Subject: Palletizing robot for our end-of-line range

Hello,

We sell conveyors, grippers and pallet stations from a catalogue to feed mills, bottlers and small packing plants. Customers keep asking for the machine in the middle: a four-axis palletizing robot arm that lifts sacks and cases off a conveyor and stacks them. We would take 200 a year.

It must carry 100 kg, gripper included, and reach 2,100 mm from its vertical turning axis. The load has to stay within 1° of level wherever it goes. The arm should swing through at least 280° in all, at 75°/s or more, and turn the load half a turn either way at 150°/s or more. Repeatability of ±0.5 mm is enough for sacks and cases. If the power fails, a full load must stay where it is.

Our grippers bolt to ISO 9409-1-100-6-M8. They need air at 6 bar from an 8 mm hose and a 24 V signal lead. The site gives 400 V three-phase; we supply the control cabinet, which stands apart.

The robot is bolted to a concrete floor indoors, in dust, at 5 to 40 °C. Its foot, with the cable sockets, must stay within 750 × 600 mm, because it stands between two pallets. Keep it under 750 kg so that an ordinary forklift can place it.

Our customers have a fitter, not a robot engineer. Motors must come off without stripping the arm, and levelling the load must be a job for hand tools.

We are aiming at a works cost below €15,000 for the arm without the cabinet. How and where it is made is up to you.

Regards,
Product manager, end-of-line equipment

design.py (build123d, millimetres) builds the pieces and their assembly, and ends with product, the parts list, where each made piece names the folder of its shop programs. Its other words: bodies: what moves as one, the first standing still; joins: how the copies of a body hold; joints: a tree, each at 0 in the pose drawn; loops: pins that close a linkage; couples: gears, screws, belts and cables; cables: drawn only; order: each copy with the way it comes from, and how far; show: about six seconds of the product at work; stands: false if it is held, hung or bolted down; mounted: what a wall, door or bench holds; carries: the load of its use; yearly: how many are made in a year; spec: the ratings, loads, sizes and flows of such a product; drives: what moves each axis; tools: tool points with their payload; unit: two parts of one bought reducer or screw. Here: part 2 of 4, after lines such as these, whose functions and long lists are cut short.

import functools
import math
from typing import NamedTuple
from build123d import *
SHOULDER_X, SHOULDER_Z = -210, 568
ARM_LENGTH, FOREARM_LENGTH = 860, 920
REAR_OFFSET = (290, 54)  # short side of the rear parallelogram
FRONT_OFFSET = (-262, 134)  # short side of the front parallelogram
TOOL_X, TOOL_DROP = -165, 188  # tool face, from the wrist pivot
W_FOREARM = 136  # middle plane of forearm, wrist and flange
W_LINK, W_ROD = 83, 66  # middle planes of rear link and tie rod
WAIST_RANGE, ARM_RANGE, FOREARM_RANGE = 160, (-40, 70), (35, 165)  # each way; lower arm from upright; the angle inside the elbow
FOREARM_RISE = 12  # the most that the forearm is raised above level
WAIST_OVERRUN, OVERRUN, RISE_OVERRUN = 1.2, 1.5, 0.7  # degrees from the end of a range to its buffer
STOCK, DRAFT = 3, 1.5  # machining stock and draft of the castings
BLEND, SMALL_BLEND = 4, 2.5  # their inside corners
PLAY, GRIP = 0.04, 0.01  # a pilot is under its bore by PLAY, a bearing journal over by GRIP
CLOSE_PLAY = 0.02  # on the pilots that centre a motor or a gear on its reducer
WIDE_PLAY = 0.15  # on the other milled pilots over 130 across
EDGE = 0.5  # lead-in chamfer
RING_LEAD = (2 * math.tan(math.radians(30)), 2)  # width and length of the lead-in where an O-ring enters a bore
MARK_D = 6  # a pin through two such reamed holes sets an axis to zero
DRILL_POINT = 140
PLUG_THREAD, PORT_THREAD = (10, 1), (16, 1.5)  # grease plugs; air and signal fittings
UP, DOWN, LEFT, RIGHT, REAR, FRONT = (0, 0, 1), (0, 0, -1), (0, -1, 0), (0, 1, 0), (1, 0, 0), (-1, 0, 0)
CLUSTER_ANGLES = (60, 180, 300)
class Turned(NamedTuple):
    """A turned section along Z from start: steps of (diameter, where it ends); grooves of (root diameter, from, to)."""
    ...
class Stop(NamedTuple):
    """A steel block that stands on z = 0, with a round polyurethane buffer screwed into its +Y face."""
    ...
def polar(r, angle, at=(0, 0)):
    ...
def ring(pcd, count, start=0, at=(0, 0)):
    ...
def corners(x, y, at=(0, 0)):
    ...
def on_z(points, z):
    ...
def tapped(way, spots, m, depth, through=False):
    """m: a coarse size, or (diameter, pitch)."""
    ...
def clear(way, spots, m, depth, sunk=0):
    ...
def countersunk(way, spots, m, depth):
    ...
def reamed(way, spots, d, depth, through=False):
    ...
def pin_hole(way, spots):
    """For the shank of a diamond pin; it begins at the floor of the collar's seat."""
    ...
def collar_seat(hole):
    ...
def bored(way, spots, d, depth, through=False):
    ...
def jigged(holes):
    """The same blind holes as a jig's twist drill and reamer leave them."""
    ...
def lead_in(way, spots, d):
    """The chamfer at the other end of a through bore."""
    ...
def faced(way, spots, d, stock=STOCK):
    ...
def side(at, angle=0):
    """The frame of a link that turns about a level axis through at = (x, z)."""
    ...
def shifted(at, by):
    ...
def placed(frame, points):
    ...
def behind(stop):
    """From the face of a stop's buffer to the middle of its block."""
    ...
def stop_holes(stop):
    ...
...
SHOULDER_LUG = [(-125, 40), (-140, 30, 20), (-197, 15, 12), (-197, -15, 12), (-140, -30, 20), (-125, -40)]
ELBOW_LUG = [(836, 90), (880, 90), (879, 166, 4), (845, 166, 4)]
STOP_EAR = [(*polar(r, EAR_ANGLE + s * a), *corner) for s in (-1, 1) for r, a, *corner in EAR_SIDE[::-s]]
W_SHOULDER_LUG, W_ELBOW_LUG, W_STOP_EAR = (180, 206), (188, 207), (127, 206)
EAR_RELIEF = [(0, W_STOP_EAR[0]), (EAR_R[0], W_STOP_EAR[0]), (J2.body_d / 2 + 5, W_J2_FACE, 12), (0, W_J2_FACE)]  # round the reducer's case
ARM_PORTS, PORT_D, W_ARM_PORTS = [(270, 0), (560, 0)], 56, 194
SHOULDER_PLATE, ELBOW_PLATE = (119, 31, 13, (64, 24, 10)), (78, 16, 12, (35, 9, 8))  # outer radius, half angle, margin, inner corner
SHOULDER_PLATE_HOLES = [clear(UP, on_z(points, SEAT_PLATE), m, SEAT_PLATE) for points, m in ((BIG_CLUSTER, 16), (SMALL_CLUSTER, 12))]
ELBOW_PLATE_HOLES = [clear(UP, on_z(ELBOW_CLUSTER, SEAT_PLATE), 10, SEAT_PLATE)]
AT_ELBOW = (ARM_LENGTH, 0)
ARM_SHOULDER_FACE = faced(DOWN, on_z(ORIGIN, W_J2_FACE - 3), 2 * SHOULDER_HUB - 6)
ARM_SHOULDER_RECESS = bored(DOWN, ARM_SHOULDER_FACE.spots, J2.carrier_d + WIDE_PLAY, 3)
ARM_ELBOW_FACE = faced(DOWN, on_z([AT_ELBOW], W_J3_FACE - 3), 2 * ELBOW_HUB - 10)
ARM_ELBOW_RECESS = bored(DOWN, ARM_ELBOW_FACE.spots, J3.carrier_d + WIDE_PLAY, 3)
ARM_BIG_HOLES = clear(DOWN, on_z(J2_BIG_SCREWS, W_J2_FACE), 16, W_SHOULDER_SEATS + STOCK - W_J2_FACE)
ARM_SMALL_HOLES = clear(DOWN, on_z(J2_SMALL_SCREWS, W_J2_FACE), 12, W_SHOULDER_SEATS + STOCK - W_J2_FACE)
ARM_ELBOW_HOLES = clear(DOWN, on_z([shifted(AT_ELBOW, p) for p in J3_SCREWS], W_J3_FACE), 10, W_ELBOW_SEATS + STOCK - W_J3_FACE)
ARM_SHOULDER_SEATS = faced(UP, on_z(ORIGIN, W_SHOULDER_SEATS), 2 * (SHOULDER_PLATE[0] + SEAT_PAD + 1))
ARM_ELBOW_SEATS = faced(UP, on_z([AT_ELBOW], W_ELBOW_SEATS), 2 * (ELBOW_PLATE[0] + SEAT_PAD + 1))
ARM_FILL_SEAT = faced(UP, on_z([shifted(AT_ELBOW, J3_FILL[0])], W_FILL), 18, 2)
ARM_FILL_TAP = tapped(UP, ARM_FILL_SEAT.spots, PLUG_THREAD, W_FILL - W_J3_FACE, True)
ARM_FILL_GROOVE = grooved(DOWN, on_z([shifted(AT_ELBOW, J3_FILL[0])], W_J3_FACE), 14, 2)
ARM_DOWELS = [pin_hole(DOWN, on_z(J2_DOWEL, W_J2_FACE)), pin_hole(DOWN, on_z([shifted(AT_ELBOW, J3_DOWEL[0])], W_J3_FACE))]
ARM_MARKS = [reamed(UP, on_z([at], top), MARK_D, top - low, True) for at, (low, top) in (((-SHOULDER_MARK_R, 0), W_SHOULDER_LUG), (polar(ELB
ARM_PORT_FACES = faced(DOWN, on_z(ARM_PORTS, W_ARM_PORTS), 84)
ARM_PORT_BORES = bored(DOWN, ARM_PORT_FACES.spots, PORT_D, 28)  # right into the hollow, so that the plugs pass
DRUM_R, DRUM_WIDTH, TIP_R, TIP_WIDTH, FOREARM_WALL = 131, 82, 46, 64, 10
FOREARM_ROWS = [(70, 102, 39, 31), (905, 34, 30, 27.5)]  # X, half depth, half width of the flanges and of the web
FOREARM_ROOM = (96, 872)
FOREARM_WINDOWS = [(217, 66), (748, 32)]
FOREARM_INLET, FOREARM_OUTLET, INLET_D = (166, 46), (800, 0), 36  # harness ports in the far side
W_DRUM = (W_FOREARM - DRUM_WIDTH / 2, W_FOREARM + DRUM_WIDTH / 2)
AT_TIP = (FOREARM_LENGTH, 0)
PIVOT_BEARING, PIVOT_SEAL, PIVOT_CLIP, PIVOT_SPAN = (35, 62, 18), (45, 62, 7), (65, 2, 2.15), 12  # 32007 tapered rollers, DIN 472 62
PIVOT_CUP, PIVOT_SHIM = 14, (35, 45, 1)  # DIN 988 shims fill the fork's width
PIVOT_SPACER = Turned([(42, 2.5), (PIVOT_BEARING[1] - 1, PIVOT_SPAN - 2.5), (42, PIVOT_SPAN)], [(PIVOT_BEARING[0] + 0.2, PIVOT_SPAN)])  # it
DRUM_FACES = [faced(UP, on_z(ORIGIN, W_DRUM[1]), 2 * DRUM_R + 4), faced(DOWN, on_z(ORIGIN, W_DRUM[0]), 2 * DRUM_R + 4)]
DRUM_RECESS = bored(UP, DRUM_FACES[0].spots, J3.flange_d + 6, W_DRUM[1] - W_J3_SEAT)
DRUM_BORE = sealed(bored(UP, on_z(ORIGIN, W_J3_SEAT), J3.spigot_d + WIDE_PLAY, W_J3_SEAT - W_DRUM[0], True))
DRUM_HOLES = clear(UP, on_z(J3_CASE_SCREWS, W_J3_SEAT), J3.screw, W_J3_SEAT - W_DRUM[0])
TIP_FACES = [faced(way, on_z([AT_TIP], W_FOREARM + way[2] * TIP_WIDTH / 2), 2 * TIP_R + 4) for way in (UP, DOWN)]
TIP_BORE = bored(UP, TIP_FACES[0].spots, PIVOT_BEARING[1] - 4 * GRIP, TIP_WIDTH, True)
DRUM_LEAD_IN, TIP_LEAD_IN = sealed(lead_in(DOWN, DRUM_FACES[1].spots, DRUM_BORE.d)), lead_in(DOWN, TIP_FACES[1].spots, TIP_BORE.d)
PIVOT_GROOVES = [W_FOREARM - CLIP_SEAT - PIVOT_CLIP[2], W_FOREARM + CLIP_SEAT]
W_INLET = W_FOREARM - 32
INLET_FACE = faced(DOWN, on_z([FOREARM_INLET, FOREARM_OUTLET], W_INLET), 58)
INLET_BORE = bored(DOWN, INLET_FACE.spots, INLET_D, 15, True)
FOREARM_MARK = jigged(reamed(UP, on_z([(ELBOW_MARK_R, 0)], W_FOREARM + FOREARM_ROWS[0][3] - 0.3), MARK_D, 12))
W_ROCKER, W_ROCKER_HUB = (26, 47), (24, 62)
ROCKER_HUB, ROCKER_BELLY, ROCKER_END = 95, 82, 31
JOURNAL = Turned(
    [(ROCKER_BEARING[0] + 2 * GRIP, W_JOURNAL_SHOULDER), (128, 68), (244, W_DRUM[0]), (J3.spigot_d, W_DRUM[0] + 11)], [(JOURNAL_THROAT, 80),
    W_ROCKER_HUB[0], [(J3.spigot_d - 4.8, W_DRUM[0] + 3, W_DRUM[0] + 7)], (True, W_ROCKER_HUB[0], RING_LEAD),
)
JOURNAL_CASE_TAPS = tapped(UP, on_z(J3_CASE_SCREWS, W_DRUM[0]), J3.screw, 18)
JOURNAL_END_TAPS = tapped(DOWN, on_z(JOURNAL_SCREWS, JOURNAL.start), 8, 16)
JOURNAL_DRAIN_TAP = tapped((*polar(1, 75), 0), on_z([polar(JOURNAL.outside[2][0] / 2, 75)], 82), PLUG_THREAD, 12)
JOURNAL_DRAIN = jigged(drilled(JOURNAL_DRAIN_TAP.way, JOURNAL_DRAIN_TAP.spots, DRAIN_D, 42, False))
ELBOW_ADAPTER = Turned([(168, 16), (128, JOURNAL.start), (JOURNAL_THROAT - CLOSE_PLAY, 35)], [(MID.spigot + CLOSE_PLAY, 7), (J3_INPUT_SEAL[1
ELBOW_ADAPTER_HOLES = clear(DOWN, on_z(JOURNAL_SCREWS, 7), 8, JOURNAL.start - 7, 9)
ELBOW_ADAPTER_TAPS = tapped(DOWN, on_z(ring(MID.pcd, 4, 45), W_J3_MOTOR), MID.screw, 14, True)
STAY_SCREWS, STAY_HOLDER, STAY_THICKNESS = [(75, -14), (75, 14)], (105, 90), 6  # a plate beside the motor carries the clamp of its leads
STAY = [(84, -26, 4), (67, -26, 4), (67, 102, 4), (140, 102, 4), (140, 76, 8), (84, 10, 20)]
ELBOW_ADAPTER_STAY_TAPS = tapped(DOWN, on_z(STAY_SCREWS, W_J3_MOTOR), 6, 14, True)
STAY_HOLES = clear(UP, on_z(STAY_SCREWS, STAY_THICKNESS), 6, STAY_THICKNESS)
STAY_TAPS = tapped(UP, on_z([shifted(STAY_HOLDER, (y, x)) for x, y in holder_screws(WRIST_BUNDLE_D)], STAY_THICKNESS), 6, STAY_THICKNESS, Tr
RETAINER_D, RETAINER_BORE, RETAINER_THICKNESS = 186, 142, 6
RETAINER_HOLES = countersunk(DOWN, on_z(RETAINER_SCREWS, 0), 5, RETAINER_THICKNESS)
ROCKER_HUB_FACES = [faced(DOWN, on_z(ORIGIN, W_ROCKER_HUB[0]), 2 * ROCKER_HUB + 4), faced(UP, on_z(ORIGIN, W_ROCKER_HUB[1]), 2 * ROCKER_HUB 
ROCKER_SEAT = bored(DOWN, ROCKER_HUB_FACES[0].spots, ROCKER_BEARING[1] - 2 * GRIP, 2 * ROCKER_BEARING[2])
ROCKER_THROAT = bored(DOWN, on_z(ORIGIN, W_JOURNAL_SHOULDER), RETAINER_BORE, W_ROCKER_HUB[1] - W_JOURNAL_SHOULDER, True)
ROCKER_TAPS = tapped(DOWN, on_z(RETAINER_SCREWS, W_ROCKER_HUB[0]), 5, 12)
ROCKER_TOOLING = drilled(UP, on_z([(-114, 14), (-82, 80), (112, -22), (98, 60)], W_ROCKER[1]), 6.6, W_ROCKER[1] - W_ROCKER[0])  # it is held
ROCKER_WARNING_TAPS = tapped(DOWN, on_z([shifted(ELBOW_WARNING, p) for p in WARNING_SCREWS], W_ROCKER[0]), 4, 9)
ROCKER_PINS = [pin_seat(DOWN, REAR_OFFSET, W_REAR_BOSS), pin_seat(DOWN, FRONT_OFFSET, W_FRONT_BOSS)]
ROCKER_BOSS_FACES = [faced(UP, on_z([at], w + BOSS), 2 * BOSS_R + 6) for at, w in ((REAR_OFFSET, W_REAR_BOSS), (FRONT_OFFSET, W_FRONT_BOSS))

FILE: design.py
def forearm_row(x):
    (x0, *a), (x1, *b) = FOREARM_ROWS
    return [u + (v - u) * (x - x0) / (x1 - x0) for u, v in zip(a, b)]


# Elbow stops, each for the 24 kN of the peak torque. A lug on the forearm's far side rises against the one on the rocker before the
# tie rod meets anything; the forearm's underside folds against the one inside the lower arm
ELBOW_STOP = Stop((50, 40, 44), 10, [(-13, 9), (13, 9)], (40, 20, 8, 16), 23)
ELBOW_STOP_PAD, W_RISE_SEAT, W_FOLD_SEAT = (56, 46, 4), 49, 178
RISE_LUG, RISE_LUG_AT, W_RISE_LUG, FOLD_AT = (42, 35, 4), (159, -5.5), 52, 170
LUG_POST = [(120, -30), (180, -30, 6), (180, 18, 6), (120, 18)]  # it ties both webs together under the lug
FOREARM_TAPER = math.degrees(math.atan(forearm_row(0)[0] - forearm_row(1)[0]))
RISE_SEAT = Rot(0, 0, 180 - FOREARM_RISE - RISE_OVERRUN) * Pos(RISE_LUG_AT[0], RISE_LUG_AT[1] - RISE_LUG[1] / 2, W_RISE_SEAT) * behind(ELBOW_STOP)
FOLD_SEAT = Pos(*AT_ELBOW) * Rot(0, 0, 180 - FOREARM_RANGE[0] + OVERRUN) * Pos(FOLD_AT, forearm_row(FOLD_AT)[0], W_FOLD_SEAT) * Rot(0, 0, -FOREARM_TAPER) * Rot(180, 0, 0) * behind(ELBOW_STOP)
ROCKER_STOP_TAPS = tapped(UP, placed(RISE_SEAT, ELBOW_STOP.screws), ELBOW_STOP.screw, W_RISE_SEAT - W_ROCKER[0], True)
ARM_STOP_TAPS = tapped(DOWN, placed(FOLD_SEAT, ELBOW_STOP.screws), ELBOW_STOP.screw, 26)

# ---------------------------------------------------------------- wrist: X, Y from its pivot
WRIST_R, WRIST_BOTTOM, WRIST_FLOOR, FORK_GAP, FORK_ROOT = 73, -126, -68, 70, -88
FORK_R, W_FORK = (37, 50), (W_FOREARM - 62, W_FOREARM + 75)  # far and near cheek
WRIST_SIDE = [(-250, WRIST_BOTTOM - STOCK), (-86, WRIST_BOTTOM - STOCK, 12), (27, -39), (-25, 41), (-196, -58, 40), (-250, -76)]
WRIST_FAR_SIDE = [(-250, WRIST_BOTTOM - 2), (-136, WRIST_BOTTOM - 2, 12), (-14, -28), (-38, 26), (-196, -60, 40), WRIST_SIDE[-1]]
WRIST_PANEL = [(-56, 6, 4), (-176, -64, 4), (-176, -112, 4), (-90, -112, 4), (-32, -66, 4), (-56, -30, 20)]
CHEEK_TOP = 28
FAR_CHEEK = [(-186, -70), (-76, -70), (-12, -16), (-12, CHEEK_TOP), (-156, CHEEK_TOP), (-186, -20)]
HORN = [(-287, 119), (-176, -75), (-98, -55), (-125, CHEEK_TOP), (-163, CHEEK_TOP, 60), (-196, 71, 8), (-184, 79), (-238, 151)]  # its root is blended into the cheek behind the motor
CHEEK_RIB = (-128, 8, 3)  # upright, inside the far cheek: place, width, height
W_HORN = (84, W_FOREARM - FORK_GAP / 2)
W_FAR_CHEEK = W_FORK[0] + 1
HORN_TAPER = (94, 70)  # between these heights, under the rod end's swing, the horn's far side swells until it is flush with the cheek
J4_MOTOR_Y, J4_SEAT_Y, J4_ADAPTER_FLANGE = -72, -108, 8
PIVOT_SCREWS = ring(56, 6, 30)
AT_J4 = (TOOL_X, W_FOREARM)
J4_CASE_SCREWS = ring(J4.pcd, J4.screws, 15)
TOOL_PORTS, WRIST_INLET = [(-112, -42), (-80, -54)], (-68, -4)  # air and tool signals; the harness's grommet
W_MARK_PAD, MARK_BAR, MARK_BAR_SCREWS = 60, (20, 120, 8), [(0, 50), (0, 34)]  # a bar on the far side reaches down beside the flange
MARK_BAR_AT, MARK_PAD, FLANGE_MARK_Z = (TOOL_X, -126), (24, 36, 3), 10
FORK_FACES = [faced(UP, on_z(ORIGIN, W_FORK[1]), 2 * FORK_R[1] + 4), faced(DOWN, on_z(ORIGIN, W_FORK[0]), 2 * FORK_R[0] + 4)]
FORK_BORE = bored(UP, FORK_FACES[0].spots, PIVOT_SEAL[0], W_FORK[1] - W_FORK[0], True)
FORK_LEAD_IN = lead_in(DOWN, FORK_FACES[1].spots, FORK_BORE.d)
FORK_TAPS = [tapped(UP, on_z(PIVOT_SCREWS, W_FORK[1]), 5, 15), tapped(DOWN, on_z(PIVOT_SCREWS, W_FORK[0]), 5, 15)]
HORN_SEAT = pin_seat(UP, FRONT_OFFSET, W_HORN_BOSS)
HORN_BACK = faced(DOWN, on_z([FRONT_OFFSET], W_HORN_BOSS - BOSS), 2 * BOSS_R + 6)
WRIST_RECESS = bored(LEFT, [(TOOL_X, WRIST_BOTTOM, W_FOREARM)], J4.flange_d + 1, J4_SEAT_Y + J4_ADAPTER_FLANGE - WRIST_BOTTOM)
WRIST_TAPS = tapped(LEFT, [(TOOL_X + x, J4_SEAT_Y + J4_ADAPTER_FLANGE, W_FOREARM + z) for x, z in J4_CASE_SCREWS], J4.screw, 12)
W_PORTS = W_FORK[0] + 3
WRIST_PORT_SEATS = faced(DOWN, on_z(TOOL_PORTS, W_PORTS), 24, 12)
WRIST_PORT_TAPS = tapped(DOWN, WRIST_PORT_SEATS.spots, PORT_THREAD, W_HORN[1] - W_PORTS, True)
WRIST_INLET_SEAT = faced(DOWN, on_z([WRIST_INLET], W_PORTS), INLET_D + 12, 12)
WRIST_INLET_BORE = bored(DOWN, WRIST_INLET_SEAT.spots, INLET_D, W_HORN[1] - W_PORTS, True)
WRIST_MARK_TAPS = tapped(DOWN, on_z([shifted(MARK_BAR_AT, p) for p in MARK_BAR_SCREWS], W_MARK_PAD), 5, 12)
MARK_PAD_AT = (TOOL_X, sum(y for _, y, _ in WRIST_MARK_TAPS.spots) / 2)
MARK_BAR_HOLES = countersunk(DOWN, on_z(MARK_BAR_SCREWS, 0), 5, MARK_BAR[2])
MARK_BAR_HOLE = reamed(DOWN, [(0, FLANGE_MARK_Z - TOOL_DROP - MARK_BAR_AT[1], 0)], MARK_D, MARK_BAR[2], True)
PIVOT_HEAD, PIVOT_HEADS = 9, (72, 96)
PIVOT_SHOULDERS = [PIVOT_HEAD + abs(w - W_FOREARM) - PIVOT_SPAN / 2 - PIVOT_BEARING[2] - shim for w, shim in zip(W_FORK, (0, PIVOT_SHIM[2]))]
PIVOT_JOURNAL = PIVOT_SHOULDERS[0] + PIVOT_SPAN + 2 * PIVOT_BEARING[2] - 1
PIVOT_SHAFT = Turned([(PIVOT_HEADS[0], PIVOT_HEAD), (PIVOT_SEAL[0] - PLAY / 2, PIVOT_SHOULDERS[0]), (PIVOT_BEARING[0] + 2 * GRIP, PIVOT_JOURNAL), (PIVOT_BEARING[0] - PLAY, PIVOT_JOURNAL + 27)])
PIVOT_CAP = Turned([(PIVOT_HEADS[1], PIVOT_HEAD), (PIVOT_SEAL[0] - PLAY / 2, PIVOT_SHOULDERS[1])], [(0, 30), (PIVOT_BEARING[0], PIVOT_SHOULDERS[1])])
PIVOT_HOLES = clear(DOWN, on_z(PIVOT_SCREWS, 0), 5, PIVOT_HEAD, 5.5)
PIVOT_TIE_HOLE = clear(DOWN, on_z(ORIGIN, 0), 10, PIVOT_SHAFT.outside[-1][1], 11)  # a bolt through the shaft clamps cones, spacer and cap together
PIVOT_TIE_TAP = tapped(UP, on_z(ORIGIN, PIVOT_CAP.inside[0][1]), 10, 20)
J4_GAP = J4_MOTOR_Y - J4_SEAT_Y
WRIST_ADAPTER = Turned(
    [(108, J4_GAP - J4_ADAPTER_FLANGE), (WRIST_RECESS.d - WIDE_PLAY, J4_GAP)], [(SMALL.spigot + CLOSE_PLAY, 4.5), (J4_INPUT_SEAL[1], 13), (26, 19), (J4.spigot_d + CLOSE_PLAY, J4_GAP)],
    lead=(True, J4_GAP, RING_LEAD),
)
WRIST_ADAPTER_HOLES = clear(UP, on_z(J4_CASE_SCREWS, J4_GAP), J4.screw, J4_ADAPTER_FLANGE)
WRIST_ADAPTER_TAPS = tapped(DOWN, on_z(ring(SMALL.pcd, 4, 45), 0), SMALL.screw, 12)
WRIST_ADAPTER_PLUGS = tapped(DOWN, on_z(ring(82, 2), 0), PLUG_THREAD, 19, True)

# tool flange: ISO 9409-1-100-6-M8, with both its pilots, 125 h8 and 63 H7; its tool face at z = 0
FLANGE_SEAT, FLANGE_D, FLANGE_PILOT = TOOL_DROP + J4_SEAT_Y - J4.face, 125, (63, 6)
J4_CARRIER_SCREWS, J4_DOWEL = ring(46, 8, 22.5), [(36, 0)]  # inside the pilot, so that its wall is whole
FLANGE = Turned([(FLANGE_D, FLANGE_SEAT + 2)], [FLANGE_PILOT, (24, FLANGE_SEAT), (J4.carrier_d + PLAY, FLANGE_SEAT + 2)])
FLANGE_HOLES = clear(DOWN, on_z(J4_CARRIER_SCREWS, FLANGE_PILOT[1]), 8, FLANGE_SEAT - FLANGE_PILOT[1], 8.5)
FLANGE_TAPS = tapped(DOWN, on_z(ring(100, 6), 0), 8, 14)
FLANGE_DOWEL = reamed(DOWN, on_z([(0, -50)], 0), 8, 10)
FLANGE_MARK = jigged(reamed(RIGHT, [(0, FLANGE_D / 2, FLANGE_MARK_Z)], MARK_D, 10))
FLANGE_CARRIER_DOWEL = pin_hole(UP, on_z(J4_DOWEL, FLANGE_SEAT))


# ================================================================ sketches and features
def outline(points):
    """A closed outline through (x, y) or (x, y, corner radius)."""
    anticlockwise = sum(a[0] * b[1] - a[1] * b[0] for a, b in zip(points, [*points[1:], points[0]])) > 0
    with BuildSketch() as sketch:
        Polygon(*[p[:2] for p in points][:: 1 if anticlockwise else -1], align=None)
        for x, y, r in (p for p in points if len(p) > 2):
            fillet(sketch.vertices().sort_by_distance((x, y, 0))[0], r)
    return sketch.sketch


def discs(points, r):
    with BuildSketch() as sketch:
        with Locations(*points):
            Circle(r)
    return sketch.sketch


def panel(width, height, r=0, at=(0, 0)):
    with BuildSketch() as sketch:
        with Locations(at):
            RectangleRounded(width, height, r) if r else Rectangle(width, height)
    return sketch.sketch


def belt(*circles):
    """The outline of a belt laid anticlockwise round circles of (centre, radius)."""
    touches = []
    for (a, ra), (b, rb) in zip(circles, circles[1:] + circles[:1]):
        angle = math.degrees(math.atan2(b[1] - a[1], b[0] - a[0]) - math.acos((ra - rb) / math.dist(a, b)))
        touches.append((polar(ra, angle, a), polar(rb, angle, b), angle))
    with BuildSketch() as sketch:
        with BuildLine():
            for (start, end, angle), (after, _, next_angle), (centre, r) in zip(touches, touches[1:] + touches[:1], circles[1:] + circles[:1]):
                Line(start, end)
                ThreePointArc(end, polar(r, angle + (next_angle - angle) % 360 / 2, centre), after)
        make_face()
    return sketch.sketch


def slab(sketch, start, end, taper=0, mode=Mode.ADD, plane=Plane.XY):
    """Extrudes a sketch between two levels of a plane."""
    level = plane.offset(start)
    if taper > 0 and end < start:
        return mirror(extrude(level * sketch, start - end, taper=taper, mode=Mode.PRIVATE), level, mode=mode)
    return extrude(level * sketch, abs(end - start), dir=plane.z_dir * math.copysign(1, end - start), taper=taper, mode=mode)


@functools.cache
def spun(*points):
    """A solid of revolution about Z through (r, z) or (r, z, corner radius)."""
    with BuildPart() as body:
        revolve(Plane.XZ * outline(points), Axis.Z)
    return body.part


def boss(at, r, start, end, parting=None, edge=2):
    """A round cast boss along Z, with draft each way from its parting."""
    parting = start if parting is None else parting
    ends = [(r - abs(z - parting) * math.tan(math.radians(DRAFT)), z, edge) if z != parting else (r, z) for z in (start, end)]
    middle = [(r, parting)] if parting not in (start, end) else []
    add(Pos(*at) * spun((0, start), ends[0], *middle, ends[1], (0, end)))


def drill_depth(holes):
    """How far the drill's full diameter goes in a blind hole."""
    return holes.depth + {"tapped": 2 * holes.pitch, "reamed": holes.spare}.get(holes.kind, 0)


def drill_size(holes):
    return {"tapped": round(holes.d - holes.pitch, 1), "reamed": holes.d - 0.2}.get(holes.kind, holes.d)


def point_length(d, point=DRILL_POINT):
    return d / 2 / math.tan(math.radians(point / 2))


def hole_section(holes):
    r, depth = holes.d / 2, holes.depth
    if holes.kind == "faced":
        return (0, depth + 2), (r, depth + 2), (r, 0), (0, 0)
    if holes.kind == "grooved":
        return tuple(corners(holes.head / 2, (depth + 1) / 2, (r, (1 - depth) / 2)))
    if holes.kind in ("bored", "reamed"):
        width, length = holes.lead if holes.kind == "bored" else (0.3, 0.3)
        mouth = [(r + width, 0), (r, -length)]
    elif holes.sunk:
        mouth = [(holes.head / 2, 0), (holes.head / 2, -holes.sunk), (r, -holes.sunk)]
    else:
        mouth = [(holes.head / 2, 0), (r, r - holes.head / 2)] if holes.head else [(r, 0)]
    if holes.through or holes.kind == "bored":
        floor = [(r, -depth - holes.through), (0, -depth - holes.through)]
    else:
        core, end = drill_size(holes) / 2, drill_depth(holes)
        floor = [(r, -depth), *([(core, -depth), (core, -end)] if core < r else []), (0, -end - point_length(2 * core, holes.point))]
    return (0, 1), (mouth[0][0], 1), *mouth, *floor


def mouths(holes, lift=0):
    """A place at each hole, lift above its mouth."""
    return [Plane(Vector(spot) + Vector(holes.way) * lift, z_dir=holes.way).location for spot in holes.spots]


def machine(*groups):
    """Cuts groups of holes, bores and faces into the piece that is being built."""
    add([at * spun(*hole_section(holes)) for holes in groups for at in mouths(holes)], mode=Mode.SUBTRACT)


def contour(steps, start, inside=False, lead=()):
    """(r, z) along one side of a turned section, with every outer corner broken."""
    points, way = [], -1 if inside else 1
    for k, (d, end) in enumerate(steps):
        for z, along, other in ((start, 1, k - 1), (end, -1, k + 1)):
            proud = d and (not 0 <= other < len(steps) or way * (d - steps[other][0]) > 2 * EDGE)
            width, length = lead[2] if lead[:2] == (inside, z) else (EDGE, EDGE)
            points += [(d / 2 - way * width, z), (d / 2, z + along * length)][::along] if proud else [(d / 2, z)]
        start = end
    return points


def turned(section):
    """Revolves a turned section, with its grooves."""
    outside = contour(section.outside, section.start, False, section.lead)
    inside = contour(section.inside or [(0, section.outside[-1][1])], section.start, True, section.lead)
    while inside[1][0] == 0 and len(inside) > 2 and inside[0][1] == section.start and inside[2][0] == 0:
        inside.pop(1)
    revolve(Plane.XZ * outline(outside + inside[::-1]), Axis.Z)
    for root, start, end in section.grooves:
        add(spun((root / 2, start), (root / 2 + 6, start), (root / 2 + 6, end), (root / 2, end)), mode=Mode.SUBTRACT)


def tooth_gaps(teeth):
    """The gaps of an involute spur gear, 20 degrees, with a tooth on +X."""
    pitch_r, pressure = MODULE * teeth / 2, math.radians(20)
    base_r, root_r, out_r = pitch_r * math.cos(pressure), pitch_r - 1.25 * MODULE, pitch_r + 1.2 * MODULE

    def flank(r, hand):
        angle = math.acos(min(base_r / r, 1))
        half = (math.pi * MODULE + BACKLASH) / 4 / pitch_r - (math.tan(pressure) - pressure) + math.tan(angle) - angle
        return polar(r, 180 / teeth + hand * math.degrees(half))

    low = max(base_r, root_r)
    with BuildSketch() as gap:
        with BuildLine():
            for hand in (-1, 1):
                ThreePointArc(flank(low, hand), flank((low + out_r) / 2, hand), flank(out_r, hand))
                if low > root_r:
                    Line(flank(root_r, hand), flank(low, hand))
            Line(flank(root_r, -1), flank(root_r, 1))
            Line(flank(out_r, -1), flank(out_r, 1))
        make_face()
    return Sketch([Rot(0, 0, k * 360 / teeth) * gap.face() for k in range(teeth)])


# ================================================================ base
@functools.cache
def base_outside():
    top = BASE_TOP + STOCK
    with BuildPart() as base:
        slab(panel(*FOOT_SIZE, FOOT_CORNER), FOOT_TOP, -STOCK, DRAFT)
        for size in ((FOOT_RELIEF[0], 700), (700, FOOT_RELIEF[1])):
            slab(panel(*size), FOOT_RELIEF[2], -2 * STOCK, -10, Mode.SUBTRACT)
        with BuildSketch() as pads:
            RectangleRounded(FOOT_SIZE[0] - 6, FOOT_SIZE[1] - 6, FOOT_CORNER - 3)
            Polygon(*ring(2 * PAD_DIAGONAL, 4), align=None, mode=Mode.SUBTRACT)
        slab(pads.sketch, FOOT_TOP, PAD_TOP, 10)
        add(spun((0, FOOT_TOP - 2), (CONE_R[0] + 24, FOOT_TOP - 2), (CONE_R[0] + 24, FOOT_TOP), (CONE_R[0], FOOT_TOP, 16), (CONE_R[1], BASE_TOP - 3, 3), (CONE_R[1] - 6, top), (0, top)))
        with BuildPart(mode=Mode.PRIVATE) as duct:
            slab(panel(BOX_X[0] - 90, DUCT_WIDTH + 4, at=((BOX_X[0] + 110) / 2, 0)), FOOT_TOP, DUCT_TOP, 1)
            fillet(duct.faces().sort_by(Axis.Z)[-1].edges().filter_by(Axis.X), 6)
        add(duct.part)
        fillet(base.edges(Select.NEW), BLEND)
        with BuildPart(mode=Mode.PRIVATE) as box:
            length = BOX_X[1] + STOCK + 2 - BOX_X[0]
            slab(panel(length, BOX_WIDTH + 4, at=(BOX_X[0] + length / 2, 0)), FOOT_TOP, BOX_TOP + STOCK, 1)
            fillet(box.edges().filter_by(lambda e: e.center().X < BOX_X[0] + 5 and FOOT_TOP + 5 < e.center().Z < BOX_TOP), 6)
        add(box.part)
        fillet(base.edges(Select.NEW), SMALL_BLEND)
        slab(panel(*COVER_SIZE, POCKET_AT), -COVER_SEAT, 6 - BOX_WIDTH / 2, plane=Plane.XZ)
        width, face, pad_top = CONE_PAD
        slab(panel(width, 20, 2, (0, 10 - face)), pad_top - 45, pad_top, DRAFT)
    return base.part


@functools.cache
def base_room():
    """Cone, duct and box are one room, open to the floor, to the waist and to the rear."""
    low, high = CONE_R[0] - CONE_WALL, CONE_R[1] - CONE_WALL + 5
    with BuildPart() as room:
        add(spun((0, -40), (low, -40), (low + 2, FOOT_TOP), (high, BASE_ROOF, 10), (WAIST_PILOT / 2 - STOCK, BASE_ROOF), (WAIST_PILOT / 2 - STOCK, BASE_TOP + 8), (WAIST_PILOT / 2 - 8, BASE_TOP + 40), (0, BASE_TOP + 40)))
        (near, far), floor, ceiling = BOX_MOUTH
        slab(panel(DUCT_WIDTH - 2 * BOX_WALL, DUCT_CEILING - floor - 2, 10, (0, (DUCT_CEILING + floor + 2) / 2)), 150, BOX_X[0] + 20, plane=Plane.YZ)
        slab(panel(far - near, ceiling - floor, 8, ((near + far) / 2, BOX_MIDDLE)), BOX_X[0] + BOX_WALL + 3, BOX_X[1] + 20, plane=Plane.YZ)
    return room.part


@functools.cache
def cell_room():
    """A wall keeps it from the power connector, so that the cell is changed with the controller on."""
    with BuildPart() as room:
        slab(panel(*CELL_POCKET, POCKET_AT), -COVER_SEAT - 4, -POCKET_FLOOR, plane=Plane.XZ)
    return room.part


def make_base():
    with BuildPart() as base:
        add(base_outside())
        add([base_room(), cell_room()], mode=Mode.SUBTRACT)
        slab(panel(130, 320, at=(sum(BOX_X) / 2, 0)), BOX_TOP, BOX_TOP + 10, mode=Mode.SUBTRACT)
        slab(panel(320, 200, at=(0, BOX_MIDDLE)), BOX_X[1], BOX_X[1] + 10, mode=Mode.SUBTRACT, plane=Plane.YZ)
        machine(BASE_FEET, BASE_ANCHORS, BASE_ANCHOR_SEATS, BASE_FACE, BASE_PILOT, BASE_SCREW_HOLES, BASE_SCREW_SEATS, BASE_DOWEL)
        machine(BASE_STOP_TAPS, BASE_VALVE_TAP, BASE_PLATE_TAPS, BASE_EARTH_SEAT, BASE_EARTH_TAP, BASE_COVER_TAPS, BASE_CELL_PORT, BASE_CLAMP_TAPS)
    return base.part


def plate_blank():
    with BuildSketch() as blank:
        with Locations((0, PLATE_RISE)):
            RectangleRounded(*PLATE_SIZE, PLATE_CORNER)
        with Locations(*CONNECTOR_AT):
            RectangleRounded(*CONNECTOR_CUT, PLATE_CORNER, mode=Mode.SUBTRACT)
    return blank.sketch


def make_connector_plate():
    with BuildPart() as plate:
        extrude(plate_blank(), PLATE_THICKNESS)
        machine(PLATE_HOLES, PLATE_CONNECTOR_TAPS, PLATE_LOCK_HOLES)
    return plate.part


def make_battery_cover():
    with BuildPart() as cover:
        extrude(panel(*COVER_SIZE), PLATE_THICKNESS)
        machine(COVER_HOLES, COVER_BOARD_TAPS)
    return cover.part


def make_battery_board():
    with BuildPart() as board:
        extrude(panel(*BOARD_SIZE), BOARD_THICKNESS)
        slab(discs(BOARD_SCREWS, 1.6), 0, BOARD_THICKNESS, mode=Mode.SUBTRACT)
        slab(discs(CELL_PEGS, 1.3), 0, BOARD_THICKNESS, mode=Mode.SUBTRACT)
    return board.part


def stop_post():
    """The wedge between the buffers' backs."""
    slope = math.radians(STOP_ANGLE)
    half = [(x, ((STOP_X + x) * math.sin(slope) - BUFFER_BACK) / math.cos(slope)) for x in (-STOP_LENGTH / 2, STOP_LENGTH / 2)]
    return [(x, -y) for x, y in half] + half[::-1]


def make_stop_block():
    with BuildPart() as block:
        extrude(panel(STOP_LENGTH, STOP_WIDTH), STOP_FOOT)
        extrude(outline(stop_post()), STOP_HEIGHT)
        machine(STOP_HOLES, *STOP_TAPS)
    return block.part


def make_waist_buffer():
    with BuildPart() as buffer:
        extrude(panel(*BUFFER_SIZE[:2], BUFFER_CORNER), BUFFER_SIZE[2])
        machine(BUFFER_HOLES)
    return buffer.part


def dog_corners():
    """A T whose curved bar lies under the turret's skirt."""
    (inner, outer), mark = DOG_BAR, math.radians(WAIST_MARK_ANGLE)
    half = [
        (*polar(8, 90 - DOG_SPAN, polar(inner, 180 - DOG_SPAN)), 3), (*polar(33, WAIST_MARK_ANGLE - 90, polar(outer, WAIST_MARK_ANGLE)), 3),
        ((outer - DOG_NOSE * math.sin(mark)) / math.cos(mark), DOG_NOSE, 25), (-DOG_REACH, DOG_NOSE, 3),
    ]
    return [(-inner / math.cos(math.radians(DOG_SPAN)), 0, inner), *[(x, -y, r) for x, y, r in half], *half[::-1]]


def make_stop_dog():
    with BuildPart() as dog:
        extrude(outline(dog_corners()), DOG_HEIGHT)
        machine(DOG_HOLES, DOG_DOWEL_HOLES, DOG_MARK)
    return dog.part


# ================================================================ waist
@functools.cache
def waist_casting():
    r, bore, under, core = WAIST_D / 2, WAIST_BORE / 2, WAIST_UNDER - STOCK, SLEEVE_D / 2 - STOCK
    pad = J1.carrier_d / 2 + 6
    return spun((core, under), (r, under), (r - 2, WAIST_TOP, 2), (bore + 2, WAIST_TOP, 2), (bore, J1_FACE + 2, 4), (pad + 3, J1_FACE + 2, SMALL_BLEND), (pad, J1_FACE + 3 + STOCK), (core + 1, J1_FACE + 3 + STOCK))


def make_waist_housing():
    with BuildPart() as housing:
        add(waist_casting())
        machine(WAIST_UNDERSIDE, WAIST_FLOOR, WAIST_RECESS)
        pilot = (WAIST_PILOT - WIDE_PLAY) / 2
        add(spun((pilot - EDGE, WAIST_UNDER), (WAIST_D, WAIST_UNDER), (WAIST_D, BASE_TOP), (pilot, BASE_TOP), (pilot, WAIST_UNDER + EDGE)), mode=Mode.SUBTRACT)
        machine(WAIST_SLEEVE_BORE, WAIST_CARRIER_HOLES, WAIST_TAPS, WAIST_SLEEVE_TAPS, WAIST_BASE_DOWEL, WAIST_CARRIER_DOWEL, collar_seat(WAIST_CARRIER_DOWEL))
        machine(WAIST_GROOVE, WAIST_SLEEVE_GROOVE, WAIST_SUMP, WAIST_DRAIN)
        machine(WAIST_DRAIN_TAP, WAIST_MARK)
    return housing.part


def make_cable_sleeve():
    with BuildPart() as sleeve:
        turned(SLEEVE)
        machine(SLEEVE_HOLES)
    return sleeve.part


def make_centre_gear():
    with BuildPart() as gear:
        turned(GEAR)
        slab(tooth_gaps(GEAR_TEETH), 0, GEAR_WIDTH, mode=Mode.SUBTRACT)
        machine(GEAR_HOLES)
    return gear.part

def make_pinion():
    width, floor, end = PINION_KEYWAY
    with BuildPart() as pinion:
        turned(PINION)
        machine(PINION_HOLE, PINION_RUN_OUT)
        slab(tooth_gaps(PINION_TEETH), *PINION_TEETH_AT, mode=Mode.SUBTRACT)
        slab(panel(floor, width, at=(floor / 2, 0)), PINION.start, end, mode=Mode.SUBTRACT)
    return pinion.part


def flange_corners(frame):
    return [(x, y, frame / 7.5) for x, y in corners(frame / 2, frame / 2)]


def make_motor_adapter():
    with BuildPart() as adapter:
        extrude(outline(flange_corners(BIG.frame)), ADAPTER_THICKNESS)
        machine(ADAPTER_SOCKET, ADAPTER_GROOVE, ADAPTER_MOTOR_PILOT, ADAPTER_BORE, ADAPTER_HOLES, ADAPTER_TAPS)
    return adapter.part


# ================================================================ turret
@functools.cache
def turret_skirt():
    """Skirt with its lip, deck, gear chamber and the boss of the waist motor, as cast."""
    under, lip, hole = SKIRT_Z - STOCK, SKIRT_Z + LIP_HEIGHT, SLEEVE_D / 2 + 4
    recess = TURRET_J1_RECESS.d / 2 - STOCK
    with BuildPart() as skirt:
        add(spun(
            (recess, under), (LIP_R, under), (LIP_R - 0.5, lip, 4), (SKIRT_R + 1.5, lip + 4, 10), (SKIRT_R, DECK_Z, 6),
            (DECK_BOSS[0] + 2, DECK_Z), (DECK_BOSS[0], DECK_BOSS[1], 2), (hole, DECK_BOSS[1]), (hole + 1, GEAR_BEARING_Z - STOCK),
            (62, GEAR_BEARING_Z - STOCK), (65, CHAMBER_TOP), (CHAMBER_R, CHAMBER_TOP, 6), (CHAMBER_R + 5, J1_SEAT - STOCK), (recess - 1, J1_SEAT - STOCK),
        ))
        notch, start, end = LIP_NOTCH
        with BuildSketch() as cut_away:
            Polygon((0, 0), polar(300, start), polar(300, end), align=None)
            Circle(notch, mode=Mode.SUBTRACT)
        slab(cut_away.sketch, under, lip + 10, -DRAFT, Mode.SUBTRACT)
        with BuildPart(mode=Mode.PRIVATE) as motor_boss:  # it runs down the skirt's outside
            boss(J1_MOTOR_AT, ADAPTER_PILOT / 2 + 7, SKIRT_Z + 5, ADAPTER_Z + 2 + STOCK)
            slab(discs(ORIGIN, SKIRT_R - 8), SKIRT_Z, DECK_Z - 8, mode=Mode.SUBTRACT)
        add(motor_boss.part)
        fillet(skirt.edges(Select.NEW), BLEND)
    return skirt.part


def at_the_stops(points):
    """The same shape at each shoulder stop; points are (outward from the shoulder, from the block's middle toward its heel)."""
    middle = SHOULDER_STOP.buffer[1] + SHOULDER_STOP.size[1] / 2
    return [[(*polar(middle + y, angle + 90 * hand, polar(x, angle, SHOULDER)), *r) for x, y, *r in points] for angle, hand in STOP_FACES]


@functools.cache
def turret_tower():
    """Shoulder barrel, its pedestal and the wall that carries the link bracket, as cast."""
    near, far, bore = W_FACE + STOCK, W_BARREL - STOCK, TURRET_J2_RECESS.d / 2 - STOCK
    with BuildPart() as tower:
        with BuildPart(mode=Mode.PRIVATE) as wall:
            slab(outline(WALL), *W_WALL, plane=Plane.XZ)
            for window in WINDOWS:
                slab(outline(window), *W_WALL, mode=Mode.SUBTRACT, plane=Plane.XZ)
        add(wall.part)
        with BuildPart(mode=Mode.PRIVATE) as gusset:
            slab(outline(GUSSET), *W_GUSSET, plane=Plane.XZ)
            fillet(gusset.edges().filter_by(lambda e: e.center().X > 110 and e.center().Z > DECK_Z and e.bounding_box().size.Y < 1), 4)
        add(gusset.part)
        slab(outline(PEDESTAL), W_PEDESTAL, W_WALL[1], plane=Plane.XZ)
        with BuildPart(mode=Mode.PRIVATE) as buttress:
            slab(outline(BUTTRESS), -SKIRT_R, SKIRT_R, plane=Plane.XZ)
            slab(outline(BUTTRESS_SECTION), SHOULDER_X - BARREL_R, 0, mode=Mode.INTERSECT, plane=Plane.YZ)
            front = buttress.faces().sort_by(lambda face: face.normal_at().X)[0]
            fillet(front.edges().filter_by(Axis.Y, reverse=True), BUTTRESS_EDGE)
        add(buttress.part)
        add(side(SHOULDER) * spun((0, far), (BARREL_R - 10, far), (BARREL_R - 2, W_BARREL + 5, 6), (BARREL_R, near), (0, near)))
        for land in (LAND, *BRACKET_PADS):
            slab(outline(land), W_WALL[1] - 1, near, plane=Plane.XZ)
        slab(outline(WALL_TAB[0]), W_WALL[1] - 3 - WALL_TAB[1], W_WALL[1] - 3, plane=Plane.XZ)
        for at in WALL_STEPS:
            slab(panel(*WALL_STEP, 2, at), W_WALL[0] + 2, W_WALL[1] - 2, plane=Plane.XZ)
        root, front, heel = STOP_BOSS
        out, half = SHOULDER_STOP_R + SHOULDER_STOP.size[0] / 2, SHOULDER_STOP.size[1] / 2
        for shape in at_the_stops([(root, -half - front), (out, -half - front, 4), (out, half + heel, 8), (root, half + heel)]):
            slab(outline(shape), *W_STOP_BOSS, plane=Plane.XZ)
        at, r, top = EYE_BOSS
        boss(at, r, top - 24, top)
        seat, room, hole = W_J2_SEAT + STOCK, J2.spigot_d / 2 - STOCK, J2_INPUT[0] / 2 + 4
        add(side(SHOULDER) * spun((0, far), (hole, far), (hole + 1, W_J2_FLOOR), (room - 1, W_J2_FLOOR, 8), (room, seat), (bore - 1, seat), (bore, near), (0, near)), mode=Mode.SUBTRACT)
    return tower.part


@functools.cache
def turret_casting():
    with BuildPart() as turret:
        add(turret_tower())
        slab(discs(ORIGIN, CHAMBER_R + 8), SKIRT_Z, DECK_Z - 10, mode=Mode.SUBTRACT)
        add(turret_skirt())
        fillet(turret.edges(Select.NEW), BLEND)
    return turret.part


def make_turret():
    with BuildPart() as turret:
        add(turret_casting())
        machine(TURRET_UNDERSIDE, TURRET_J1_RECESS, TURRET_J1_PILOT, TURRET_J1_TAPS, TURRET_DOG_TAPS, TURRET_DOG_DOWEL, TURRET_DOG_PIN, collar_seat(TURRET_DOG_PIN))
        machine(TURRET_GEAR_BOSS, TURRET_GEAR_SEAT, TURRET_GEAR_RELIEF, TURRET_SEAL_SEAT)
        machine(TURRET_BOSS_FACE, TURRET_PINION_BORE, TURRET_ADAPTER_TAPS, TURRET_FILL_SEAT, TURRET_FILL_TAP)
        pilot, top = (ADAPTER_PILOT - PLAY) / 2, ADAPTER_Z + 2
        add(Pos(*J1_MOTOR_AT) * spun((pilot, top - 4), (pilot + 10, top - 4), (pilot + 10, top), (pilot - EDGE, top), (pilot, top - EDGE)), mode=Mode.SUBTRACT)
        slab(outline([(-400, DECK_Z + 10), (130, DECK_Z + 10), (130, 760), (-400, 760)]), W_FACE, W_FACE + 10, mode=Mode.SUBTRACT, plane=Plane.XZ)
        start, end, width = STOP_SLOT
        for slot in at_the_stops(corners((end - start) / 2, width / 2, ((start + end) / 2, 0))):
            slab(outline(slot), W_STOP_SEAT, W_FACE + 1, mode=Mode.SUBTRACT, plane=Plane.XZ)
        machine(TURRET_J2_RECESS, TURRET_J2_PILOT, TURRET_J2_TAPS, TURRET_SPARE_TAPS, TURRET_STOP_TAPS)
        machine(TURRET_BRACKET_TAPS, TURRET_BRACKET_DOWEL, TURRET_BRACKET_PIN, collar_seat(TURRET_BRACKET_PIN))
        machine(TURRET_MOTOR_FACE, TURRET_MOTOR_PILOT, TURRET_INPUT_SEAT, TURRET_MOTOR_TAPS, TURRET_GREASE_TAPS, TURRET_HOLDER_TAPS)
        machine(TURRET_DECK_TAPS, TURRET_EYE_TAPS, TURRET_MARK, TURRET_WARNING_TAPS)
    return turret.part


def buffer_block(stop):
    with BuildPart() as block:
        extrude(panel(*stop.size[:2], BUFFER_CORNER), stop.size[2])
        machine(stop_holes(stop), stud_tap(stop))
    return block.part


def make_shoulder_stop():
    return buffer_block(SHOULDER_STOP)


def make_elbow_stop():
    return buffer_block(ELBOW_STOP)


@functools.cache
def bracket_casting():
    with BuildPart() as bracket:
        slab(outline(BRACKET), W_FACE - STOCK, W_BRACKET, DRAFT)
        fillet(bracket.faces().sort_by(Axis.Z)[-1].edges(), 3)
        slab(outline(BRACKET_PANEL), W_BRACKET, W_BRACKET - 3, 15, Mode.SUBTRACT)
        boss(LINK_FOOT, BOSS_R + 5, W_BRACKET_BOSS - BOSS - STOCK, W_BRACKET_BOSS + STOCK, W_FACE - STOCK)
    return bracket.part


def make_link_bracket():
    with BuildPart() as bracket:
        add(bracket_casting())
        with BuildSketch() as back:
            add(panel(240, 400, at=(LINK_FOOT[0], LINK_FOOT[1] - 120)))
            add(discs([LINK_FOOT], BRACKET_ISLAND / 2), mode=Mode.SUBTRACT)
        slab(back.sketch, W_FACE, W_FACE - 20, mode=Mode.SUBTRACT)
        machine(BRACKET_BOSS_BACK, *BRACKET_SEAT, BRACKET_HOLES, BRACKET_DOWEL_HOLES)
    return bracket.part


# ================================================================ lower arm
def arm_section(x, top, flat, slope, bottom, under):
    """Across the arm: a crowned outer face that rolls into two bevels. It is wider than the arm's outline, which trims it."""
    reach = min(SHOULDER_HUB + 6, (top - bottom - 6 + slope * flat + ARM_BACK_SLOPE * under) / (slope + ARM_BACK_SLOPE))
    crease = top - flat * ARM_CROWN
    edge = crease - slope * (reach - flat)
    half = [(reach, edge), (flat + 8, crease - 8 * slope), (flat, crease), (flat - 10, crease + 10 * ARM_CROWN)]
    poles = [*half, (0, top + 1), *[(-y, z) for y, z in reversed(half)]]
    low = min(bottom + ARM_BACK_SLOPE * (reach - under), edge - 2)
    with BuildSketch() as section:
        with BuildLine():
            BSpline(poles, knots=[0, 0, *range(8), 7, 7], degree=2)
            Polyline((reach, edge), (reach, low), (under, bottom), (-under, bottom), (-reach, low), (-reach, edge))
        make_face()
    return Plane.YZ.offset(x) * section.sketch


def arm_plan():
    start, end = polar(SHOULDER_HUB, 84), polar(ELBOW_HUB, 96, AT_ELBOW)
    with BuildSketch() as plan:
        with BuildLine():
            for s in (1, -1):
                Spline(*[(x, s * y) for x, y in (start, *ARM_WAIST, end)], tangents=(polar(1, -6 * s), polar(1, 6 * s)))
            ThreePointArc(start, (-SHOULDER_HUB, 0), (start[0], -start[1]))
            ThreePointArc(end, (ARM_LENGTH + ELBOW_HUB, 0), (end[0], -end[1]))
        make_face()
    return plan.sketch


@functools.cache
def arm_outside():
    with BuildPart() as arm:
        loft([arm_section(*row) for row in ARM_ROWS])
        slab(arm_plan(), 150, 370, mode=Mode.INTERSECT)
        walls = arm.faces().filter_by(lambda face: face.geom_type in (GeomType.EXTRUSION, GeomType.CYLINDER))
        fillet([edge for wall in walls for edge in wall.edges() if edge.geom_type != GeomType.LINE and edge.center().Z > wall.center().Z], ARM_EDGE)
        add(spun((0, W_J2_FACE - 3 - STOCK), (SHOULDER_HUB - 5, W_J2_FACE - 3 - STOCK), (SHOULDER_HUB - 4, 200), (0, 200)))
        add(Pos(*AT_ELBOW) * spun((0, W_J3_FACE - 3 - STOCK), (ELBOW_HUB - 7, W_J3_FACE - 3 - STOCK), (ELBOW_HUB - 6, 200), (0, 200)))
        for shape, levels in ((SHOULDER_LUG, W_SHOULDER_LUG), (ELBOW_LUG, W_ELBOW_LUG)):
            slab(outline(shape), *levels)
        with BuildPart(mode=Mode.PRIVATE) as ear:
            slab(outline(STOP_EAR), *W_STOP_EAR)
            add(spun(*EAR_RELIEF), mode=Mode.SUBTRACT)
        add(ear.part)
        slab(panel(*FLANK_PAD), -5, 3, 15, plane=Plane(FLANK_PAD_AT, x_dir=(*polar(1, FLANK_SLOPE), 0), z_dir=(*polar(1, FLANK_SLOPE - 90), 0)))
        slab(panel(*ELBOW_STOP_PAD), -28, STOCK, plane=Plane(FOLD_SEAT))
        fillet(arm.edges(Select.NEW), BLEND)
        for at in ARM_PORTS:
            add(Pos(*at) * spun((0, W_ARM_PORTS - STOCK), (38, W_ARM_PORTS - STOCK), (41, 212), (0, 212)))
            fillet(arm.edges(Select.NEW), BLEND)
        for x, top in ARM_PADS:
            with BuildPart(mode=Mode.PRIVATE) as pad:
                slab(panel(*ARM_PAD, at=(x, 0)), top - 22, top)
                fillet(pad.faces().sort_by(Axis.Z)[-1].edges(), 3)
            add(pad.part)
            fillet(arm.edges(Select.NEW), SMALL_BLEND)
    return arm.part


@functools.cache
def arm_room():
    with BuildPart() as room:
        loft([Plane.YZ.offset(x) * panel(2 * half, top - bottom, 0.36 * (top - bottom), (0, (top + bottom) / 2)) for x, bottom, top, half in ARM_ROOM])
        slab(discs(ARM_PORTS, PORT_D / 2 - STOCK), 170, 240)
    return room.part


def plate_corners(plate):
    """A seat plate round a cluster of screws on +X, clockwise."""
    r, angle, margin, inner = plate
    end = polar(margin, angle + 90, polar(r, angle))
    half = [inner, (*polar(-2 * margin, angle, end), margin - 3), (*end, margin - 3)]
    return [*[(x, -y, corner) for x, y, corner in reversed(half)], *half, (r / math.cos(math.radians(angle)), 0, r)]


def seat_plate(plate, holes):
    with BuildPart() as seat:
        extrude(outline(plate_corners(plate)), SEAT_PLATE)
        machine(*holes)
    return seat.part


def make_shoulder_plate():
    return seat_plate(SHOULDER_PLATE, SHOULDER_PLATE_HOLES)


def make_elbow_plate():
    return seat_plate(ELBOW_PLATE, ELBOW_PLATE_HOLES)


@functools.cache
def arm_pockets():
    """The two scoops over the hubs; their floors have a raised pad under each cluster of screws."""
    shoulder, elbow = W_SHOULDER_SEATS - SEAT_PAD, W_ELBOW_SEATS - SEAT_PAD
    with BuildPart() as pockets:
        add(spun((0, shoulder), (SHOULDER_POCKET, shoulder, 3), (SHOULDER_POCKET + 3, 370), (0, 370)))
        slab(belt((AT_ELBOW, ELBOW_POCKET), *ELBOW_THROAT, *[((x, -y), r) for (x, y), r in reversed(ELBOW_THROAT)]), elbow, 370, -2)
        for plate, at, floor in ((SHOULDER_PLATE, (0, 0), shoulder), (ELBOW_PLATE, AT_ELBOW, elbow)):
            pad = offset(outline(plate_corners(plate)), SEAT_PAD, mode=Mode.PRIVATE)
            for angle in CLUSTER_ANGLES:
                slab(Pos(*at) * Rot(0, 0, angle) * pad, floor, floor + SEAT_PAD + STOCK, mode=Mode.SUBTRACT)
    return pockets.part


@functools.cache
def arm_casting():
    with BuildPart() as arm:
        add(arm_outside())
        add(arm_pockets(), mode=Mode.SUBTRACT)
        add(arm_room(), mode=Mode.SUBTRACT)
    return arm.part


def face_stop_pad(seat):
    slab(panel(ELBOW_STOP_PAD[0] + 2, ELBOW_STOP_PAD[1] + 2), 0, STOCK + 1, mode=Mode.SUBTRACT, plane=Plane(seat))


def make_lower_arm():
    with BuildPart() as arm:
        add(arm_casting())
        machine(ARM_SHOULDER_FACE, ARM_SHOULDER_RECESS, ARM_ELBOW_FACE, ARM_ELBOW_RECESS, ARM_PORT_FACES, ARM_PORT_BORES, ARM_FILL_GROOVE)
        machine(*ARM_DOWELS, *map(collar_seat, ARM_DOWELS))
        machine(ARM_BIG_HOLES, ARM_SMALL_HOLES, ARM_ELBOW_HOLES, ARM_SHOULDER_SEATS, ARM_ELBOW_SEATS)
        face_stop_pad(FOLD_SEAT)
        machine(ARM_FILL_SEAT, ARM_FILL_TAP, ARM_STOP_TAPS, *ARM_MARKS)
    return arm.part


# ================================================================ forearm
def forearm_section(x):
    """A box whose top and bottom stand out as flanges."""
    depth, flange, web = forearm_row(x)
    quarter = [(depth - 1, flange, 2), (depth - 9, flange), (depth - 12, web, SMALL_BLEND)]
    half = [*[(y, -z, *r) for y, z, *r in reversed(quarter)], (depth, 0), *quarter]
    return Plane.YZ.offset(x) * outline([(s * y, W_FOREARM + s * z, *r) for s in (1, -1) for y, z, *r in half])


@functools.cache
def forearm_outside():
    with BuildPart() as forearm:
        loft([forearm_section(row[0]) for row in FOREARM_ROWS], ruled=True)
        boss((0, 0), DRUM_R + 1, W_DRUM[0] - STOCK, W_DRUM[1] + STOCK, W_FOREARM, 5)
        boss(AT_TIP, TIP_R + 0.5, W_FOREARM - TIP_WIDTH / 2 - STOCK, W_FOREARM + TIP_WIDTH / 2 + STOCK, W_FOREARM, 4)
        for at in (FOREARM_OUTLET, FOREARM_INLET):
            boss(at, 26, W_FOREARM - 24, W_INLET - STOCK)
            fillet(forearm.edges(Select.NEW), SMALL_BLEND)
        slab(panel(*RISE_LUG, RISE_LUG_AT), W_FOREARM - 24, W_RISE_LUG, DRAFT)
        tip = TIP_BORE.d / 2 - STOCK
        add(Pos(*AT_TIP) * spun((0, 90), (tip, 90), (tip - 1.5, W_FOREARM), (tip, 182), (0, 182)), mode=Mode.SUBTRACT)
    return forearm.part


def drum_room():
    """The cored hole for the elbow reducer."""
    recess, bore, seat = DRUM_RECESS.d / 2 - STOCK, DRUM_BORE.d / 2 - STOCK, W_J3_SEAT + STOCK
    return spun((0, 70), (bore - 3, 70), (bore, W_DRUM[0] - STOCK), (bore, seat), (recess, seat), (recess, W_DRUM[1] + STOCK), (recess - 3, 202), (0, 202))


@functools.cache
def forearm_room():
    """The hollow, with the two cross holes and the harness ports that hold its core."""
    with BuildPart() as room:
        loft([Plane.YZ.offset(at) * panel(2 * (forearm_row(at)[0] - FOREARM_WALL - 2), 2 * (forearm_row(at)[2] - FOREARM_WALL), 6, (0, W_FOREARM)) for at in FOREARM_ROOM], ruled=True)
        slab(discs(ORIGIN, DRUM_R + 3), *W_DRUM, mode=Mode.SUBTRACT)
        slab(outline(LUG_POST), *W_DRUM, mode=Mode.SUBTRACT)
        for at, d in FOREARM_WINDOWS:
            add(Pos(at, 0, W_FOREARM) * spun((0, -55), (d / 2 - 1, -55), (d / 2, -30), (d / 2, 30), (d / 2 - 1, 55), (0, 55)))
        for at in (FOREARM_INLET, FOREARM_OUTLET):
            add(Pos(*at, W_FOREARM) * spun((0, -55), (INLET_D / 2 - STOCK - 1, -55), (INLET_D / 2 - STOCK, 0), (0, 0)))
    return room.part


def make_forearm():
    groove, _, width = PIVOT_CLIP
    with BuildPart() as forearm:
        add(forearm_outside())
        add([forearm_room(), drum_room()], mode=Mode.SUBTRACT)
        machine(*DRUM_FACES, DRUM_RECESS, DRUM_BORE, DRUM_HOLES, *TIP_FACES, TIP_BORE, INLET_FACE, INLET_BORE)
        machine(DRUM_LEAD_IN, TIP_LEAD_IN, FOREARM_MARK)
        for w in PIVOT_GROOVES:
            slab(discs([AT_TIP], groove / 2), w, w + width, mode=Mode.SUBTRACT)
    return forearm.part


def make_elbow_journal():
    with BuildPart() as journal:
        turned(JOURNAL)
        machine(JOURNAL_CASE_TAPS, JOURNAL_END_TAPS, JOURNAL_DRAIN)
        machine(JOURNAL_DRAIN_TAP)
    return journal.part


def make_elbow_adapter():
    with BuildPart() as adapter:
        turned(ELBOW_ADAPTER)
        machine(ELBOW_ADAPTER_HOLES, ELBOW_ADAPTER_TAPS, ELBOW_ADAPTER_STAY_TAPS)
    return adapter.part


def make_cable_stay():
    with BuildPart() as stay:
        extrude(outline(STAY), STAY_THICKNESS)
        machine(STAY_HOLES, STAY_TAPS)
    return stay.part


def make_pivot_spacer():
    with BuildPart() as spacer:
        turned(PIVOT_SPACER)
    return spacer.part


def make_rocker_retainer():
    with BuildPart() as retainer:
        with BuildSketch():
            Circle(RETAINER_D / 2)
            Circle(RETAINER_BORE / 2, mode=Mode.SUBTRACT)
        extrude(amount=RETAINER_THICKNESS)
        machine(RETAINER_HOLES)
    return retainer.part


# ================================================================ levelling links
@functools.cache
def rocker_casting():
    middle, bore = sum(W_ROCKER) / 2, ROCKER_THROAT.d / 2 - STOCK
    with BuildPart() as rocker:
        plate = belt(((0, 0), ROCKER_BELLY), (REAR_OFFSET, ROCKER_END), (FRONT_OFFSET, ROCKER_END))
        for w in W_ROCKER:
            slab(plate, middle, w, 2)
        fillet([edge for k in (0, -1) for edge in rocker.faces().sort_by(Axis.Z)[k].edges()], 3)
        boss((0, 0), ROCKER_HUB + 1, W_ROCKER_HUB[0] - STOCK, W_ROCKER_HUB[1] + STOCK, middle)
        fillet(rocker.edges(Select.NEW), BLEND)
        for at, w in ((REAR_OFFSET, W_REAR_BOSS), (FRONT_OFFSET, W_FRONT_BOSS)):
            boss(at, BOSS_R, w - STOCK, w + BOSS + STOCK, middle)
            fillet(rocker.edges(Select.NEW), BLEND)
        slab(panel(*ELBOW_STOP_PAD), W_ROCKER[1] - W_RISE_SEAT, STOCK, 5, plane=Plane(RISE_SEAT))
        add(spun((0, 15), (bore, 15), (bore - 1, middle), (bore, 70), (0, 70)), mode=Mode.SUBTRACT)
    return rocker.part

def make_rocker():
    with BuildPart() as rocker:
        add(rocker_casting())
        machine(*ROCKER_HUB_FACES, ROCKER_SEAT, ROCKER_THROAT, ROCKER_TAPS, *ROCKER_PINS[0], *ROCKER_PINS[1], *ROCKER_BOSS_FACES, ROCKER_TOOLING)
        face_stop_pad(RISE_SEAT)
        machine(ROCKER_STOP_TAPS, ROCKER_WARNING_TAPS)
    return rocker.part


def link_pockets():
    """What the rim and the zigzag ribs leave between them."""
    with BuildSketch() as pockets:
        add(outline(LINK_BOW))
        offset(amount=-LINK_RIM, kind=Kind.INTERSECTION)
        add(discs(LINK_ENDS, BOSS_R + 6), mode=Mode.SUBTRACT)
        for line in LINK_RIBS:
            for a, b in zip(line, line[1:]):
                with Locations(((a[0] + b[0]) / 2, (a[1] + b[1]) / 2)):
                    Rectangle(math.dist(a, b) + 8, LINK_RIB, math.degrees(math.atan2(b[1] - a[1], b[0] - a[0])), mode=Mode.SUBTRACT)
        offset(amount=-3, kind=Kind.INTERSECTION)
        offset(amount=3)
    return pockets.sketch


@functools.cache
def link_casting():
    half, core = LINK_THICKNESS / 2, LINK_THROATS.d / 2 - STOCK
    with BuildPart() as link:
        for s in (-1, 1):
            slab(outline(LINK_BOW), W_LINK, W_LINK + s * half, 2)
        fillet([edge for k in (0, -1) for edge in link.faces().sort_by(Axis.Z)[k].edges() if edge.length > 80], 2)
        pockets = link_pockets()
        for s in (-1, 1):
            with BuildPart(mode=Mode.SUBTRACT) as sunk:
                slab(pockets, W_LINK + s * half, W_LINK + s * (half - LINK_POCKET), 5)
                fillet(sunk.edges().group_by(Axis.Z)[:: s][0], 2)
        for at in LINK_ENDS:
            boss(at, BOSS_R + 1.5, W_LINK - LINK_BOSS / 2 - STOCK, W_LINK + LINK_BOSS / 2 + STOCK, W_LINK)
            fillet(link.edges(Select.NEW), BLEND)
            add(Pos(*at, W_LINK) * spun((0, -25), (core, -25), (core - 1, 0), (core, 25), (0, 25)), mode=Mode.SUBTRACT)
    return link.part


def make_rear_link():
    groove, _, width = LINK_CLIP
    with BuildPart() as link:
        add(link_casting())
        machine(*LINK_FACES, LINK_SEATS, LINK_THROATS, LINK_TOOLING)
        slab(discs(LINK_ENDS, groove / 2), W_LINK + LINK_BEARING[2], W_LINK + LINK_BEARING[2] + width, mode=Mode.SUBTRACT)
    return link.part


def make_tie_rod():
    with BuildPart() as rod:
        turned(ROD)
        machine(ROD_BAR_HOLE)
    return rod.part


def flanged_pin(section):
    with BuildPart() as pin:
        turned(section)
        machine(PIN_HOLES, pin_tap(section))
    return pin.part


def make_link_pin():
    return flanged_pin(LINK_PIN)


def make_rod_pin():
    return flanged_pin(ROD_PIN)


def make_pin_cap():
    with BuildPart() as cap:
        turned(PIN_CAP)
        machine(CAP_HOLE)
    return cap.part
